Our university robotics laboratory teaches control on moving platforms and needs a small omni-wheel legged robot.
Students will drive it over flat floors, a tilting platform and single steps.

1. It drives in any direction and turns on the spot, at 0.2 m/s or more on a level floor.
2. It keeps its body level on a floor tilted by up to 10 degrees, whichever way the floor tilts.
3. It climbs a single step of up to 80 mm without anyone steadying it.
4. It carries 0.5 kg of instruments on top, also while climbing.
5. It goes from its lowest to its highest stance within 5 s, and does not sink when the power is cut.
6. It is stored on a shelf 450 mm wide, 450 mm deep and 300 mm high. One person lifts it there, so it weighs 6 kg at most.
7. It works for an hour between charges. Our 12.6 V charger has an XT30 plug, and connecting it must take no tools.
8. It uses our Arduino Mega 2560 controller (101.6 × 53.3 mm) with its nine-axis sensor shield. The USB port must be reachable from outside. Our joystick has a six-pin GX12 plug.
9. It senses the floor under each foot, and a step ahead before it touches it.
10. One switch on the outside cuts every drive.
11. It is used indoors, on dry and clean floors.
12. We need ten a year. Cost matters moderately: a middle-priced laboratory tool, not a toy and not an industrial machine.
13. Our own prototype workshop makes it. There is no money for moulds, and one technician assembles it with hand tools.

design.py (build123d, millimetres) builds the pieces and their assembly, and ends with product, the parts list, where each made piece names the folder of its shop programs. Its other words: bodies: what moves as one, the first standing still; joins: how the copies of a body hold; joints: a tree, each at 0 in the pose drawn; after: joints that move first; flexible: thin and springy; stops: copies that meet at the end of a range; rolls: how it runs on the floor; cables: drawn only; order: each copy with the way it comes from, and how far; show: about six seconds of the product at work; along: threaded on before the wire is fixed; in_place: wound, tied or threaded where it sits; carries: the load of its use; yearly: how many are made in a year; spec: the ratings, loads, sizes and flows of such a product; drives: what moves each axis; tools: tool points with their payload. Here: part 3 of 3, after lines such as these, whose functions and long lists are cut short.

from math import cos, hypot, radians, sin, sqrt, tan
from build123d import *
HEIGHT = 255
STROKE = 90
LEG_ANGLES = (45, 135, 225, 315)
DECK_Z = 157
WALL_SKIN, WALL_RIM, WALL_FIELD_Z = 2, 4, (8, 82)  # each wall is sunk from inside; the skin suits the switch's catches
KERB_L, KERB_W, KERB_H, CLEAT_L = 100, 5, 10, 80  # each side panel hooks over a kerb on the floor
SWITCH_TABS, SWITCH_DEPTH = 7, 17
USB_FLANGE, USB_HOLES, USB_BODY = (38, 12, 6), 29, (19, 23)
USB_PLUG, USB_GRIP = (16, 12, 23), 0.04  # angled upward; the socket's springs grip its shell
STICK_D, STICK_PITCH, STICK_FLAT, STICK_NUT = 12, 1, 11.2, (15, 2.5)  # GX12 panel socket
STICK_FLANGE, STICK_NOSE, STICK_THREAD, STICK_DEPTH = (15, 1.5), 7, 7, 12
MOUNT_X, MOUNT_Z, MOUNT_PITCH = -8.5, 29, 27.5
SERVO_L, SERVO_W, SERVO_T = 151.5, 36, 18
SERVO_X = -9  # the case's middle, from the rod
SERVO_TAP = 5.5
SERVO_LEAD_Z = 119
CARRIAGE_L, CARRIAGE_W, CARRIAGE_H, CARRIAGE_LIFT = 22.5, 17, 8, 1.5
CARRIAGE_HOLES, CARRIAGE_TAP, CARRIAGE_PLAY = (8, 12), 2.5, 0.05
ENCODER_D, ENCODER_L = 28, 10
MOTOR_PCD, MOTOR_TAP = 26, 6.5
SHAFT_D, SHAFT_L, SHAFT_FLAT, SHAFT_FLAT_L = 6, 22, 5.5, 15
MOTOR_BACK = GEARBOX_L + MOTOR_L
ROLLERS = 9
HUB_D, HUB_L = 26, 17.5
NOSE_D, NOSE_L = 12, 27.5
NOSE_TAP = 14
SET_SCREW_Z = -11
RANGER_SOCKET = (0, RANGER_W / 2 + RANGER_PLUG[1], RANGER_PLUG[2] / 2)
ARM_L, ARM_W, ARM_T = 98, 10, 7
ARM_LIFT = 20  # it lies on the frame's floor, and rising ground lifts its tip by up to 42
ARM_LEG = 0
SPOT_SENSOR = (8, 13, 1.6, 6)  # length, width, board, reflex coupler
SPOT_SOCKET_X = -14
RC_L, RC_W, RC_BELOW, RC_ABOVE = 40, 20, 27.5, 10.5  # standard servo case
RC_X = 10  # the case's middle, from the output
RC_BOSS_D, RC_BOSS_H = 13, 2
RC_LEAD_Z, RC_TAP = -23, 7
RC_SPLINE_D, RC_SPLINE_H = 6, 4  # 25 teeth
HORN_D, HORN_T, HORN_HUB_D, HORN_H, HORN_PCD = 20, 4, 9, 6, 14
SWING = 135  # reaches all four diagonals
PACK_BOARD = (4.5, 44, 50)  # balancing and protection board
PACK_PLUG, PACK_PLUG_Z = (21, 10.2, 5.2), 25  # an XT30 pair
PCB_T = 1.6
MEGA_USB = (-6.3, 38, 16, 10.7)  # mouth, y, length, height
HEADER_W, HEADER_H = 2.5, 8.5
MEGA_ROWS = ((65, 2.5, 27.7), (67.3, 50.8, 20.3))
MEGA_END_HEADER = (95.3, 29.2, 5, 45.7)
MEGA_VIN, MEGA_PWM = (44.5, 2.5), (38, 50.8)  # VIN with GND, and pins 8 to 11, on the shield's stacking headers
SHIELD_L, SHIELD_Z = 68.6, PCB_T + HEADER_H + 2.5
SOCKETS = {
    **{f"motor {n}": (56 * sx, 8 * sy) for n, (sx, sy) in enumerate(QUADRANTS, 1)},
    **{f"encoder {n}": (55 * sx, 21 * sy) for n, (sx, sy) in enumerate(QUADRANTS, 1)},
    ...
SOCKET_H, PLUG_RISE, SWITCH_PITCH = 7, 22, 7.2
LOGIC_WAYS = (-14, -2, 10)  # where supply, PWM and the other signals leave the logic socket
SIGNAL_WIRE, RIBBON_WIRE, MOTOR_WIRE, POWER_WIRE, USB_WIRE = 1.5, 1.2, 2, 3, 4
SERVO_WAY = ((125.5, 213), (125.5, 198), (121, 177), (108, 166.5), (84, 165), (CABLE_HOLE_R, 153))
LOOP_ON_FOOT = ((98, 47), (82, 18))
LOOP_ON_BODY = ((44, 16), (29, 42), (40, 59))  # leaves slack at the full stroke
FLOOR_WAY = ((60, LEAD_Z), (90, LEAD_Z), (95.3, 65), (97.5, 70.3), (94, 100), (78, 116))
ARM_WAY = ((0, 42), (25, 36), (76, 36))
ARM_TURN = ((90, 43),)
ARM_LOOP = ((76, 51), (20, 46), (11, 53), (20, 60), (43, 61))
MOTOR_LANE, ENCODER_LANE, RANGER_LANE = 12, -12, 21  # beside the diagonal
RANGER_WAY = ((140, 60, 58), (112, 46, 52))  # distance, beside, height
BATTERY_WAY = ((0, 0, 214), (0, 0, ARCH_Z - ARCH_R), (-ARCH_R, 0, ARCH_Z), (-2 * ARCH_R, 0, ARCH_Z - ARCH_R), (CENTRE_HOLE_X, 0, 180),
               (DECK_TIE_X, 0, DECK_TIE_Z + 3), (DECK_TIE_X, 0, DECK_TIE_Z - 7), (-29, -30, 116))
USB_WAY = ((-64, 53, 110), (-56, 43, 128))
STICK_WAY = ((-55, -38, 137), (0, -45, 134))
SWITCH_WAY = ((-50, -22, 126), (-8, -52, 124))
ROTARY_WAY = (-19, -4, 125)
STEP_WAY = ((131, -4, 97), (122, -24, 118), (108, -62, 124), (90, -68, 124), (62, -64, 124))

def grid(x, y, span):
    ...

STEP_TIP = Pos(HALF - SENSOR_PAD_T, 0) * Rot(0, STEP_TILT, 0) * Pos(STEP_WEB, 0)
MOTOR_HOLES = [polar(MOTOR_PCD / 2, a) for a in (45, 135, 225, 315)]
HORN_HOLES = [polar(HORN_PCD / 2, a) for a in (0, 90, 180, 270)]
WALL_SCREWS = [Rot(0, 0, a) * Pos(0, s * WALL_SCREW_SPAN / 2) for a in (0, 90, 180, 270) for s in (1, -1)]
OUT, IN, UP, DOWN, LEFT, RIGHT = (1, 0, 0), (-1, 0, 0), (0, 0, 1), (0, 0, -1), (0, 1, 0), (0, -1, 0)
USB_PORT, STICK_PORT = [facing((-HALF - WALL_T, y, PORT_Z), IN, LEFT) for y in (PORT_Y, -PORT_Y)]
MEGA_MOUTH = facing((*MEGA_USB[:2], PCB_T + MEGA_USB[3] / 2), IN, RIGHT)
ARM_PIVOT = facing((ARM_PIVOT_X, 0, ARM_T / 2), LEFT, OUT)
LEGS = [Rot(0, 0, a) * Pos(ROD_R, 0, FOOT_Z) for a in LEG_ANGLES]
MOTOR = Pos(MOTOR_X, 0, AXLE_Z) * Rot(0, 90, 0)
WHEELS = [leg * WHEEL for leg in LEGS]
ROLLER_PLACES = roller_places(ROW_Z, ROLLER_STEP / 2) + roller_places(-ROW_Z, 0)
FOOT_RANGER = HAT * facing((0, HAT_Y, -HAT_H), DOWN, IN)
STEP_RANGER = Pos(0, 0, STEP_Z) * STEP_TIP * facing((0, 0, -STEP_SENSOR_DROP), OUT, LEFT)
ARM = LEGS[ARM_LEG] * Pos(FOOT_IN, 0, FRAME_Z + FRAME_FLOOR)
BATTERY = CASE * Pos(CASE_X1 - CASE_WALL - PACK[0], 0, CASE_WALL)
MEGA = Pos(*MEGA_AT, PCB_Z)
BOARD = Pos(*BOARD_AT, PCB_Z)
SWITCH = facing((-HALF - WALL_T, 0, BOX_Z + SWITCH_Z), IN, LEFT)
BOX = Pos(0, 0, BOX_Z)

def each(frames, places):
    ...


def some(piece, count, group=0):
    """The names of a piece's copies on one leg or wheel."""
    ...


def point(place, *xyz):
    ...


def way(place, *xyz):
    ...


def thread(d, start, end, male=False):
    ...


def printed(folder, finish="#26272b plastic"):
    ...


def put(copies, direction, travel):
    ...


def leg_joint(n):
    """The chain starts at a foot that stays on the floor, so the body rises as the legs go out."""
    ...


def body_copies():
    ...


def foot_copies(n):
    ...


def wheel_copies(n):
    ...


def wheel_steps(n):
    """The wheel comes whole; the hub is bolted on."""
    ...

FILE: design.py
def leg_steps(n):
    """The foot is built on its frame, and slides into the housing from below."""
    leg, one = LEGS[n], lambda piece: some(piece, 1, n)
    out, back, left, right = (way(leg, *v) for v in (OUT, IN, LEFT, RIGHT))
    arm = [{"group": "arm", "steps": [{"put": ["Sensor arm-1"]}, put(["Spot screw-1"], UP, 20),
                                      put(["Spot sensor-1"], DOWN, 15), put(["Spot nut-1"], DOWN, 10)]}] * (n == ARM_LEG)
    return [
        *arm,
        {"group": f"slide {n + 1}", "steps": [{"put": one("Slide")}, put(some("Rail insert", 3, n), back, 10),
                                              put(one("Guide rail"), UP, 160), put(some("Rail screw", 3, n), back, 10),
                                              *[put([carriage], UP, 140) for carriage in some("Guide carriage", 2, n)]]},
        {"group": f"ranger {n + 1}", "steps": [{"put": one("Ranger bracket")}, put(one("Infrared ranger"), DOWN, 15),
                                               put(some("Ranger screw", 2, n), DOWN, 20), put(some("Ranger nut", 2, n), UP, 20)]},
        {"group": f"foot {n + 1}", "steps": [
            {"put": one("Motor frame")}, {"put": some("Foot nut", 4, n), "path": [[0, 0, -10], way(leg, 0, 50, 0)]},
            put([f"@ranger {n + 1}"], UP, 40), put([f"@slide {n + 1}"], UP, 15), put(some("Foot bolt", 4, n), UP, 35),
            put(one("Gearmotor") + one("Motor shaft") + one("Encoder"), back, 105), put(some("Motor screw", 4, n), out, 15),
            *[put(["@arm"], back, 35), put(["Arm nut-1"], left, 20), put(["Arm screw-1"], right, 40),
              put(["Frame screw-1"], out, 15), put(["Frame screw-2"], back, 15)] * (n == ARM_LEG),
            put(one("Rod nut"), left, 10)]},
        {"group": f"leg {n + 1}", "steps": [
            {"put": one("Leg housing")}, put([f"@foot {n + 1}"], DOWN, 140), put(some("Carriage screw", 8, n), back, 50),
            put(one("Leg servo") + one("Servo rod"), UP, 170), put(some("Servo screw", 2, n)[:1], left, 12), put(some("Servo screw", 2, n)[1:], right, 12),
            put(one("Rod screw"), right, 50)]}]


def lead(d, colours, route, across=UP, start=None, end=DOWN, along=None):
    """Wires side by side along a route of (body, point); across is the way they lie at its start, and along gives their way at some points."""
    points = [Vector(p) for _, p in route]
    legs = [(b - a).normalized() for a, b in zip(points, points[1:])]
    ways = [Vector(start).normalized(), *[(a + b).normalized() for a, b in zip(legs, legs[1:])], Vector(end)]
    for k, w in (along or {}).items():
        ways[k] = Vector(w)
    sides = [Vector(across)]
    for w in ways:
        sides.append((sides[-1] - w * sides[-1].dot(w)).normalized())
    return [{"d": d, "finish": f"{colour} plastic",
             "through": [[body, [round(v, 2) for v in p + side * (d * (k - (len(colours) - 1) / 2))], [round(v, 3) for v in w]]
                         for (body, _), p, w, side in zip(route, points, ways, sides[1:])]} for k, colour in enumerate(colours)]


def on(body, place, *points):
    return [(body, point(place, *p)) for p in points]


def plugged(socket, aside=0):
    """The end of a lead, straight down into its socket on the driver board."""
    return on("body", BOARD * Pos(SOCKETS[socket]), (aside, 0, PCB_T + SOCKET_H + PLUG_RISE), (aside, 0, PCB_T + SOCKET_H))


def in_lane(body, n, lane, way_points):
    return on(body, Rot(0, 0, LEG_ANGLES[n]), *[(r, lane, z) for r, z in way_points])


def under_tie(route, n):
    """A foot's lead lies flat under the floor, and then turns straight up."""
    first = len(route) - len(FLOOR_WAY)
    return {first: way(LEGS[n], *OUT), first + 1: way(LEGS[n], *OUT), first + 3: UP}


def leg_leads(n):
    """The servo's lead runs under the strap and through the deck. Three leads hang from the foot in a loop and rise through the floor's notch."""
    leg, foot = LEGS[n], f"foot {n + 1}"
    inward, sideways = way(leg, *IN), way(leg, *LEFT)
    loop = lambda lane: in_lane(foot, n, lane, LOOP_ON_FOOT) + in_lane("body", n, lane, LOOP_ON_BODY + FLOOR_WAY)
    servo = on("body", leg, (SERVO_X - SERVO_W / 2, 0, SERVO_LEAD_Z)) + in_lane("body", n, 0, SERVO_WAY)
    motor = on(foot, leg * MOTOR, (0, MOTOR_LANE, -MOTOR_BACK - PCB_T)) + loop(MOTOR_LANE)
    encoder = on(foot, leg * MOTOR, (0, ENCODER_LANE, -MOTOR_BACK - ENCODER_L)) + loop(ENCODER_LANE)
    ranger = on(foot, leg * FOOT_RANGER, RANGER_SOCKET) + on(foot, Rot(0, 0, LEG_ANGLES[n]), *RANGER_WAY) + loop(RANGER_LANE)
    return [
        *lead(SIGNAL_WIRE, ("white", "red", "black"), servo + plugged(f"leg {n + 1}"), sideways, way(leg, -1, 0, -0.5)),
        *lead(MOTOR_WIRE, ("red", "black"), motor + plugged(f"motor {n + 1}"), sideways, inward, along=under_tie(motor, n)),
        *lead(RIBBON_WIRE, ("white",) * 4, encoder + plugged(f"encoder {n + 1}"), sideways, inward, along=under_tie(encoder, n)),
        *lead(SIGNAL_WIRE, ("red", "yellow", "black"), ranger + plugged(f"ranger {n + 1}"), inward, sideways, along=under_tie(ranger, n))]


def body_leads():
    """Battery, switch, USB, joystick, rotary servo, step ranger, spot sensor, and the ribbons to the controller."""
    foot = f"foot {ARM_LEG + 1}"
    # From its plug the battery's lead rises along the shifter's axis and runs loose through the top plate's eye, so it twists all the way to the tie under the deck
    battery = on("shifter", BATTERY, (-PACK_BOARD[0] - PACK_PLUG[0], 0, PACK_PLUG_Z)) + on("shifter", Pos(), BATTERY_WAY[0]) + on("body", Pos(), *BATTERY_WAY[1:])
    usb = (on("body", MEGA * MEGA_MOUTH, (0, USB_PLUG[2] - MEGA_USB[3] / 2, USB_PLUG[0] / 2)) + on("body", Pos(), *USB_WAY)
           + on("body", BOX * USB_PORT, (0, 0, -WALL_SKIN - USB_BODY[1])))
    stick = on("body", BOX * STICK_PORT, (0, 0, -STICK_DEPTH)) + on("body", Pos(), *STICK_WAY)
    switch = lambda s: (on("body", SWITCH, (s * SWITCH_TABS / 2, 0, -SWITCH_DEPTH)) + on("body", Pos(0, s * SWITCH_TABS / 2), *SWITCH_WAY)
                        + plugged("switch", aside=s * SWITCH_PITCH / 2))
    rotary = on("body", Pos(0, 0, DECK_Z), (RC_X - RC_L / 2, 0, RC_LEAD_Z)) + on("body", Pos(), ROTARY_WAY)
    step = on("body", STEP_RANGER, RANGER_SOCKET) + on("body", Pos(), *STEP_WAY)
    spot = (on("sensor arm", ARM, (SPOT_SOCKET_X - ARM_L, 0, SPOT_SENSOR[3])) + in_lane("sensor arm", ARM_LEG, 0, ARM_WAY)
            + in_lane(foot, ARM_LEG, 0, ARM_TURN) + in_lane("body", ARM_LEG, 0, ARM_LOOP + FLOOR_WAY))
    header = lambda x, y, z=0: on("body", MEGA, (x, y, z + PCB_T + HEADER_H), (x, y, z + PCB_T + HEADER_H + PLUG_RISE))
    analogue_x, analogue_y, analogue_l = MEGA_ROWS[0]
    return [
        *lead(POWER_WIRE, ("red", "black"), battery + plugged("battery"), LEFT, IN, along={1: UP, 2: UP, 3: IN, 4: DOWN, 5: DOWN, 6: DOWN, 7: DOWN}),
        *lead(USB_WIRE, ("black",), usb, LEFT, UP, IN),
        *lead(RIBBON_WIRE, ("black", "red", "yellow", "green", "blue", "white"), stick + plugged("joystick"), LEFT, OUT),
        *[wire for s in (1, -1) for wire in lead(POWER_WIRE, ("red",), switch(s), LEFT, OUT)],
        *lead(SIGNAL_WIRE, ("orange", "red", "brown"), rotary + plugged("shifter"), LEFT, IN),
        *lead(SIGNAL_WIRE, ("red", "yellow", "black"), step + plugged("step ranger"), LEFT, way(STEP_RANGER, *LEFT)),
        *lead(RIBBON_WIRE, ("white",) * 3, spot + plugged("spot sensor"), way(ARM, *LEFT), UP, along=under_tie(spot, ARM_LEG)),
        *lead(RIBBON_WIRE, ("red", "orange", "yellow", "green", "blue", "grey"), header(*MEGA_END_HEADER[:2]) + plugged("logic", LOGIC_WAYS[2]), LEFT, UP),
        *lead(RIBBON_WIRE, ("red", "black"), header(*MEGA_VIN, SHIELD_Z) + plugged("logic", LOGIC_WAYS[0]), LEFT, UP),
        *lead(RIBBON_WIRE, ("white",) * 4, header(*MEGA_PWM, SHIELD_Z) + plugged("logic", LOGIC_WAYS[1]), OUT, UP),
        *lead(RIBBON_WIRE, ("green", "blue", "grey"), header(analogue_x + analogue_l / 2, analogue_y) + plugged("analogue"), LEFT, UP)]


LEG_NUMBERS = range(len(LEGS))
STANDING_LEG = 1
ALL_ROLLERS = list(enumerate(each(WHEELS, ROLLER_PLACES), 1))
STEP_BEAM = way(STEP_RANGER, *UP)
WALL_WAYS = [way(p, *OUT) for p in WALL_SCREWS]
LINEAR_SERVO = "linear servo 12 V 26 W, 10:1 gears and lead screw, 90 mm stroke, 27 N, with 10 kohm potentiometer, and driver with its current limit set for 40 N"
# The gearbox carries the overhung wheel: its output is rated for 160 N or more across the shaft, 10 from the face
GEARMOTOR = "DC gear motor 32 mm, 12 V 7 W, planetary 100:1, 60 rpm, output in two ball bearings for 160 N across the shaft at 10 mm, with Hall encoder"
GUIDE = "miniature linear ball guide MGN7, black rail 153 long with two MGN7C carriages"
OMNI_WHEEL = "double omni wheel 100 mm, nylon plates, 18 rubber rollers, 290 g"
ROTARY_SERVO = "standard servo 6 V, 20 kg cm, 270 degrees, metal gears, two ball bearings"
STANDARD_PARTS = {
    "ISO7380 M3x6": ("Board screw", "Bracket screw", "Lid screw", "USB screw"), "ISO7380 M3x8": ("Servo screw", "Ranger screw", "Case screw"),
    "ISO7380 M3x10": ("Lug screw", "Top screw", "Swing arm screw"), "ISO7380 M3x16": ("Wall screw",), "ISO7380 M3x25": ("Arm screw",), "ISO10642 M3x10": ("Motor screw", "Glide screw"),
    "ISO4762 M2x5": ("Rail screw",), "ISO4762 M2.5x6": ("Controller screw",), "ISO4762 M3x8": ("Horn screw",), "ISO4762 M3x14": ("Spot screw",), "ISO4762 M4x35": ("Hub bolt",),
    "ISO4762 M4x45": ("Rod screw",), "ISO4762 M5x12": ("End screw",), "ISO4762 M5x25": ("Foot bolt",), "ISO4026 M4x10": ("Hub set screw",),
    "TAPPING 2.9x9.5": ("Servo lug screw", "Frame screw"), "ISO4032 M3": ("Wall nut",), "ISO4032 M4": ("Hub nut",),
    "ISO10511 M3": ("Ranger nut", "Spot nut", "Arm nut"), "ISO10511 M4": ("Rod nut",), "ISO7040 M5": ("Foot nut",), "DIN137 M5": ("Spring washer",), "ISO7089 M3": ("Glide shim",),
    "INSERT M2x3": ("Rail insert",), "INSERT M2.5x4": ("Controller insert",), "SWITCH rocker": ("Main switch",),
    "INSERT M3x4": ("Board insert", "Bracket insert", "Case insert", "Lid insert", "Deck insert", "Top insert", "Glide insert", "Instrument insert"),
}

product = {
    "name": "Omni-wheel legged mobile robot",
    "yearly": 10,
    "pieces": {
        "Top plate": printed("top_plate", "#b5303f plastic"),
        "Deck": printed("deck"),
        "Body box": printed("body_box"),
        "Side panel": printed("side_panel"),
        "Leg housing": printed("leg_housing", "#34363b plastic"),
        "Slide": printed("slide", "#34363b plastic"),
        "Motor frame": printed("motor_frame"),
        "Sensor arm": printed("sensor_arm"),
        "Swing arm": printed("swing_arm"),
        "Battery case": printed("battery_case"),
        "Battery lid": printed("battery_lid"),
        "Swell pad": {"folder": "swell_pad", "material": "foam", "finish": "black foam"},
        "Wheel hub": {"folder": "wheel_hub", "material": "aluminium 6061-T6", "finish": "black anodised",
                      "threads": [thread(5, (0, 0, NOSE_L), (0, 0, NOSE_L - NOSE_TAP)), thread(4, (-HUB_D / 2, 0, SET_SCREW_Z), (-SHAFT_D / 2, 0, SET_SCREW_Z))]},
        "Glide": {"folder": "glide", "material": "acetal (POM)", "finish": "black plastic"},
        "Ranger bracket": {"folder": "ranger_bracket", "material": "aluminium 5052-H32", "finish": "aluminium"},
        "Step bracket": {"folder": "step_bracket", "material": "aluminium 5052-H32", "finish": "aluminium"},
        "Driver board": {"folder": "driver_board", "material": "FR4", "finish": "green plastic"},

        "Leg servo": {"bought": LINEAR_SERVO, "finish": "black plastic", "material": "aluminium", "grams": 150,
                      "threads": [thread(3, (MOUNT_X, s * SERVO_T / 2, MOUNT_Z + k * MOUNT_PITCH), (MOUNT_X, s * (SERVO_T / 2 - SERVO_TAP - 1), MOUNT_Z + k * MOUNT_PITCH))
                                  for s in (1, -1) for k in range(3)]},
        "Servo rod": {"bought": LINEAR_SERVO, "finish": "stainless steel", "material": "stainless steel", "grams": 27},
        "Guide rail": {"bought": GUIDE, "finish": "blackened steel", "material": "steel", "grams": 33},
        "Guide carriage": {"bought": GUIDE, "finish": "steel", "material": "steel", "grams": 10,
                           "threads": [thread(2, (-CARRIAGE_H, y, z), (CARRIAGE_TAP - CARRIAGE_H, y, z)) for z, y in grid(0, 0, CARRIAGE_HOLES)]},
        "Carriage screw": {"bought": "countersunk screw ISO 7046 M2x4, cross recess", "finish": "zinc steel", "material": "steel", "grams": 0.1,
                           "threads": [thread(2, (0, 0, -1.2), (0, 0, -4), male=True)]},
        "Wheel core": {"bought": OMNI_WHEEL, "finish": "#666b72 plastic", "material": "PA6", "grams": 94},
        "Wheel cover": {"bought": OMNI_WHEEL, "finish": "#666b72 plastic", "material": "PA6", "grams": 22},
        "Roller": {"bought": OMNI_WHEEL, "finish": "black rubber", "material": "rubber NR", "grams": 7.7},
        "Row bolt": {"bought": OMNI_WHEEL, "finish": "zinc steel", "material": "steel", "grams": 3.7},
        "Row nut": {"bought": OMNI_WHEEL, "finish": "zinc steel", "material": "steel", "grams": 0.8},
        "Gearmotor": {"bought": GEARMOTOR, "finish": "blackened steel", "material": "steel", "grams": 185,
                      "threads": [thread(3, (x, y, 0), (x, y, -MOTOR_TAP)) for x, y in MOTOR_HOLES]},
        "Motor shaft": {"bought": GEARMOTOR, "finish": "steel", "material": "steel", "grams": 7},
        "Encoder": {"bought": GEARMOTOR, "finish": "#1f6b3f plastic", "material": "FR4", "grams": 8},
        "Rotary servo": {"bought": ROTARY_SERVO, "finish": "black plastic", "material": "PA6", "grams": 56},
        "Servo output": {"bought": ROTARY_SERVO, "finish": "brass", "material": "brass", "grams": 4,
                         "threads": [thread(3, (0, 0, RC_ABOVE + RC_BOSS_H + RC_SPLINE_H), (0, 0, RC_ABOVE + RC_BOSS_H + RC_SPLINE_H - RC_TAP))]},
        "Servo horn": {"bought": "round servo horn 20 mm, 25 teeth", "finish": "black paint", "material": "aluminium", "grams": 3,
                       "threads": [thread(3, (x, y, HORN_H), (x, y, HORN_H - HORN_T)) for x, y in HORN_HOLES]},
        "Battery": {"bought": "lithium-polymer battery 3S3P 11.1 V 6 Ah with balancing protection board, thermistor, 20 A fuse and keyed XT30 plug",
                    "finish": "black plastic", "material": "PVC", "grams": 490},
        "Controller": {"bought": "Arduino Mega 2560 controller board, 7 to 12 V, 1 W", "finish": "#12648c plastic", "material": "FR4", "grams": 37},
        "IMU shield": {"bought": "nine-axis inertial sensor shield 5 V", "finish": "#12648c plastic", "material": "FR4", "grams": 22},
        "Infrared ranger": {"bought": "infrared distance sensor GP2Y0A41SK, 5 V, 4 to 30 cm", "finish": "black plastic", "material": "ABS", "grams": 4},
        "Spot sensor": {"bought": "reflective infrared sensor module 5 V", "finish": "black plastic", "material": "FR4", "grams": 2},
        "Cable tie": {"bought": "cable tie 2.5 x 160", "finish": "black plastic", "material": "PA6", "grams": 0.5, "flexible": True},
        "Lead tie": {"bought": "cable tie 2.5 x 100", "finish": "black plastic", "material": "PA6", "grams": 0.2, "flexible": True},
        "USB plug": {"bought": "angled USB-B plug of a panel lead", "finish": "black plastic", "material": "PVC", "grams": 6},
        "USB socket": {"bought": "USB-B panel socket of a panel lead", "finish": "black plastic", "material": "PVC", "grams": 11,
                       "threads": [thread(3, (s * USB_HOLES / 2, 0, -WALL_SKIN), (s * USB_HOLES / 2, 0, -WALL_SKIN - USB_FLANGE[2])) for s in (1, -1)]},
        "Joystick socket": {"bought": "GX12 panel socket, 6 pins", "finish": "nickel", "material": "zinc", "grams": 5,
                            "threads": [{"male": True, "d": STICK_D, "pitch": STICK_PITCH, "from": [0, 0, 0], "to": [0, 0, -STICK_THREAD]}]},
        "Joystick nut": {"bought": "panel nut M12 x 1", "finish": "nickel", "material": "brass", "grams": 1.7,
                         "threads": [{"male": False, "d": STICK_D, "pitch": STICK_PITCH, "from": [0, 0, 0], "to": [0, 0, STICK_NUT[1]]}]},
        "End washer": {"bought": "large washer ISO 7093 M5", "finish": "zinc steel", "material": "steel", "grams": 1.5},
        **{piece: {"bought": part} for part, pieces in STANDARD_PARTS.items() for piece in pieces},
        **{piece: {"bought": part, "finish": "zinc steel"} for part, pieces in STANDARD_PARTS.items() for piece in pieces if "screw" in piece or "bolt" in piece},
    },
    "bodies": {
        f"foot {STANDING_LEG + 1}": foot_copies(STANDING_LEG),
        "body": body_copies(),
        "shifter": ["Battery case-1", "Battery lid-1", "Battery-1", "Swing arm-1", "Glide-1", "Glide shim-1", "Glide insert-1", "Glide screw-1",
                    "Servo output-1", "Servo horn-1", "Horn screw-1",
                    *some("Swing arm screw", 4), *some("Case insert", 2), *some("Case screw", 2), *some("Lid insert", 2), *some("Lid screw", 2), *some("Swell pad", 2)],
        **{f"foot {n + 1}": foot_copies(n) for n in LEG_NUMBERS if n != STANDING_LEG},
        "sensor arm": ["Sensor arm-1", "Spot sensor-1", "Spot screw-1", "Spot nut-1"],
        **{f"wheel {n + 1}": wheel_copies(n) for n in LEG_NUMBERS},
        **{f"roller {k}": [f"Roller-{k}"] for k, _ in ALL_ROLLERS},
    },
    # Hub, end, motor, guide and set screws go in with medium thread-locker; each rod screw's lock nut is run up only until it touches
    "joins": [
        # The inserts are knurled and set hot
        *[[insert, "Body box-1", "press"] for insert in some("Board insert", 4) + some("Controller insert", 4) + some("Bracket insert", 2)],
        *[[insert, "Deck-1", "press"] for insert in some("Deck insert", 16)],
        *[[insert, f"Leg housing-{n + 1}", "press"] for n in LEG_NUMBERS for insert in some("Top insert", 2, n)],
        *[[insert, "Battery lid-1", "press"] for insert in some("Lid insert", 2) + some("Case insert", 2)],
        *[[insert, f"Slide-{n + 1}", "press"] for n in LEG_NUMBERS for insert in some("Rail insert", 3, n)],
        ["Glide insert-1", "Battery case-1", "press"],
        *[[insert, "Top plate-1", "press"] for insert in some("Instrument insert", 4)],
        *[[f"Guide rail-{n + 1}", f"Slide-{n + 1}", "glue"] for n in LEG_NUMBERS],
        *[[pad, "Battery-1", "glue"] for pad in some("Swell pad", 2)],
        ["USB plug-1", "Controller-1", "press"],
        ["Lead tie-1", "Deck-1", "tie"],
        ["IMU shield-1", "Controller-1", "press"],  # its pins are plugged into the headers
        ["Main switch-1", "Body box-1", "snap"],
        *[[tie, "Body box-1", "tie"] for tie in some("Cable tie", 4)],  # a second tie round each frame's post is left out
    ],
    "joints": [
        *[leg_joint(n) for n in sorted(LEG_NUMBERS, key=lambda n: n != STANDING_LEG)],
        *[{"name": f"wheel {n + 1}", "type": "hinge", "on": f"foot {n + 1}", "moves": f"wheel {n + 1}", "at": point(leg * MOTOR, 0, 0, 0), "axis": way(leg, *OUT)}
          for n, leg in enumerate(LEGS)],
        {"name": "shifter", "type": "hinge", "on": "body", "moves": "shifter", "at": [0, 0, DECK_Z + RC_ABOVE], "axis": UP, "range": [-SWING, SWING]},
        {"name": "sensor arm", "type": "hinge", "on": f"foot {ARM_LEG + 1}", "moves": "sensor arm", "at": point(ARM * ARM_PIVOT, 0, 0, 0), "axis": way(ARM, *LEFT),
         "range": [0, ARM_LIFT], "after": {f"leg {ARM_LEG + 1}": STROKE}},
        *[{"name": f"roller {k}", "type": "hinge", "on": f"wheel {(k - 1) // (2 * ROLLERS) + 1}", "moves": f"roller {k}", "at": point(place, 0, 0, 0), "axis": way(place, *UP)}
          for k, place in ALL_ROLLERS],
    ],
    "stops": [*[{"joint": f"leg {n + 1}", "at": end, "between": [f"Servo rod-{n + 1}", f"Leg servo-{n + 1}"]} for n in LEG_NUMBERS for end in (0, STROKE)],
              *[{"joint": "sensor arm", "at": end, "between": ["Sensor arm-1", f"Motor frame-{ARM_LEG + 1}"]} for end in (0, ARM_LIFT)]],
    "drives": [
        *[{"joint": f"leg {n + 1}", "by": [f"Leg servo-{n + 1}", f"Servo rod-{n + 1}"], "rated": 27, "peak": 40, "speed": 28} for n in LEG_NUMBERS],
        *[{"joint": f"wheel {n + 1}", "by": [f"Gearmotor-{n + 1}", f"Motor shaft-{n + 1}"], "rated": 0.65, "peak": 2, "speed": 360} for n in LEG_NUMBERS],
        {"joint": "shifter", "by": ["Rotary servo-1", "Servo output-1"], "rated": 0.6, "peak": 1.9, "speed": 360},
    ],
    "tools": [{"on": "Top plate-1", "at": [0, 0, HEIGHT], "payload_kg": 0.5}],
    # 11.1 V, 15 A: from the battery's own 20 A fuse and XT30 plug on 1.5 mm2 fine-stranded silicone wire, through the driver board's reverse guard and 15 A fuse,
    #   and the 16 A main switch (XT60), which is the stop and cuts every drive. A 12.6 V charger takes the lead's place at the pack's plug.
    #   Leg servos: 1.6 A each at stall, own drivers (limited to 40 N) and potentiometers; supply and pulse on the white, red and black leads (JST XH), each behind a 2 A fuse.
    #   A shunt in each return tells the controller the leg's force, so that it backs off when a closing foot meets a finger.
    #   Gearmotors: one DRV8871 each, limited to 2 A, on the red and black pairs (JST VH). No axis has a brake.
    #   Controller and inertial shield: 0.1 A, behind a 0.5 A fuse and a diode, on a red and black pair to VIN; four white wires bring the wheels' PWM,
    #   and the logic ribbon their directions, the servos' pulses and the encoders' channels. A black lead takes its USB port to the rear wall.
    # 6 V, 3 A: from the driver board's converter to the rotary servo, 2 A at stall, on its orange, red and brown lead (Micro-Fit).
    # 5 V, 0.5 A, all on JST PH: from the driver board's regulator to the encoders (white ribbons), the five rangers (red, yellow and black leads), the spot sensor (white lead)
    #   and the joystick's socket in the rear wall (x, y, turn, and keys on a resistor ladder); their voltages and the shunts' reach the controller on the analogue ribbon.
    # Every lead ends in a plug, of which only the socket is drawn, and the hand-held joystick is left out
    "cables": [*[wire for n in LEG_NUMBERS for wire in leg_leads(n)], *body_leads()],
    # It runs in any direction and turns on the spot. Along a diagonal two wheels drive, and the other two run sideways on their lowest rollers
    "rolls": {"along": way(LEGS[0], *OUT), "wheels": [*[[f"wheel {n + 1}", *some("Roller", 2 * ROLLERS, n)] for n in (1, 3)],
                                                     *[[f"roller {k}", f"Roller-{k}"] for k in (ROLLERS + 1, 5 * ROLLERS + 1)]]},
    "order": [
        *[step for n in LEG_NUMBERS for step in wheel_steps(n) + leg_steps(n)],
        {"group": "box", "steps": [
            {"put": ["Body box-1"]}, put(some("Board insert", 4) + some("Controller insert", 4), UP, 95), put(some("Bracket insert", 2), IN, 15),
            {"put": ["Step bracket-1"], "path": [way(STEP_TIP, -45, 0, 0), [0, 0, 80]]}, put(some("Bracket screw", 2), IN, 15), put(["Main switch-1"], IN, 25),
            put(["Infrared ranger-5"], STEP_BEAM, 15), put(some("Ranger screw", 2, 4), STEP_BEAM, 20),
            {"put": some("Ranger nut", 2, 4), "path": [way(STEP_TIP, -6, 0, 0), [0, 70, 0]]},
            put(["Joystick socket-1"], IN, 20), put(["Joystick nut-1"], OUT, 20), put(["USB socket-1"], OUT, 15), put(some("USB screw", 2), IN, 12),
            {"put": some("Cable tie", 4), "in_place": "tied"},  # threaded now, and drawn tight once the feet's leads are in
            put(["Driver board-1", "Controller-1"], UP, 95), put(some("Board screw", 4) + some("Controller screw", 4), UP, 95), put(["IMU shield-1"], UP, 95),
            put(["USB plug-1"], IN, 12)]},
        {"group": "lid", "steps": [{"put": ["Battery lid-1"]}, put(["Lid insert-1"], LEFT, 10), put(["Lid insert-2"], RIGHT, 10), put(some("Case insert", 2), IN, 10),
                                   put(["Swing arm-1"], IN, 10), put(some("Case screw", 2), IN, 15)]},
        {"group": "pack", "steps": [{"put": ["Battery-1"]}, put(["Swell pad-1"], LEFT, 10), put(["Swell pad-2"], RIGHT, 10)]},
        {"group": "counterweight", "steps": [
            {"put": ["Battery case-1"]}, put(["Glide insert-1"], DOWN, 10), put(["Glide shim-1"], DOWN, 10), put(["Glide-1"], DOWN, 15), put(["Glide screw-1"], DOWN, 20),
            put(["@pack"], IN, 75), put(["@lid"], IN, 30), put(["Lid screw-1"], LEFT, 12), put(["Lid screw-2"], RIGHT, 12)]},
        {"put": ["@box"]},
        put(["Deck-1"], UP, 30), put(some("Wall nut", 8), UP, 15),
        *[put(some("Wall screw", 2, k), WALL_WAYS[2 * k], 20) for k in (0, 2)],
        put(some("Deck insert", 16), UP, 10),
        put(["Rotary servo-1", "Servo output-1"], UP, 35), put(some("Servo lug screw", 4), UP, 25),
        put(["Servo horn-1"], UP, 10), put(["Horn screw-1"], UP, 15),
        *[step for n, leg in enumerate(LEGS) for step in (
            {"put": [f"@leg {n + 1}"], "path": [[0, 0, 1.8], way(leg, 140, 0, 0)]}, {"put": some("Lug screw", 4, n), "path": [[0, 0, 25], way(leg, -30, 0, 0), [0, 0, 70]]},
            put([f"@wheel {n + 1}"], way(leg, *OUT), 25), put([f"Hub set screw-{n + 1}"], UP, 15))],
        put(["@counterweight"], UP, 100), put(some("Swing arm screw", 4), UP, 80),
        put(some("Top insert", 8), UP, 10), put(["Top plate-1"], UP, 20), put(some("Top screw", 8), UP, 15),
        put(some("Instrument insert", 4), UP, 10),
        # Every lead is plugged in through the open sides, and the panels go on last
        {"put": ["Lead tie-1"], "in_place": "tied"},
        *[step for n, k in ((1, 1), (2, 3)) for step in (
            {"put": [f"Side panel-{n}"], "path": [[0, 0, KERB_W], [20 * v for v in WALL_WAYS[2 * k]]]}, put(some("Wall screw", 2, k), WALL_WAYS[2 * k], 20))],
    ],
    "show": [
        {"move": {**{f"leg {n + 1}": 60 for n in LEG_NUMBERS}, "roll": 150, "shifter": -SWING}, "seconds": 2.2},
        {"move": {"leg 1": 10, "wheel 1": 360, "roll": 300}, "seconds": 1.8},
        {"move": {"leg 1": 60}, "seconds": 1.8},
        {"move": {"shifter": 45}, "seconds": 0.6},
        {"move": {"leg 3": 10, "wheel 3": 360, "roll": 450}, "seconds": 1.8},
    ],
    "carries": [{"on": ["Top plate-1"], "newtons": 5}],
    # On three wheels with the payload a wheel bears 27 N. Less its foot's 7.5 N, and with 2 N for the guide's balls and wipers, a leg servo pushes 22 N
    # The leg's load is the servo's full stall, without its driver's limit
    "spec": {"grams": 4500, "size": [397, 397, HEIGHT], "volts": 11.1,
             "work": [{"drive": "leg 1", "by": "motor", "out": "leg 1", "travel": STROKE, "newtons": 22, "rated": 27}],
             "loads": [{"joint": "leg 1", "newtons": 160}, {"joint": "wheel 1", "newton_metres": 2}, {"joint": "shifter", "newton_metres": 1.9}]},
}
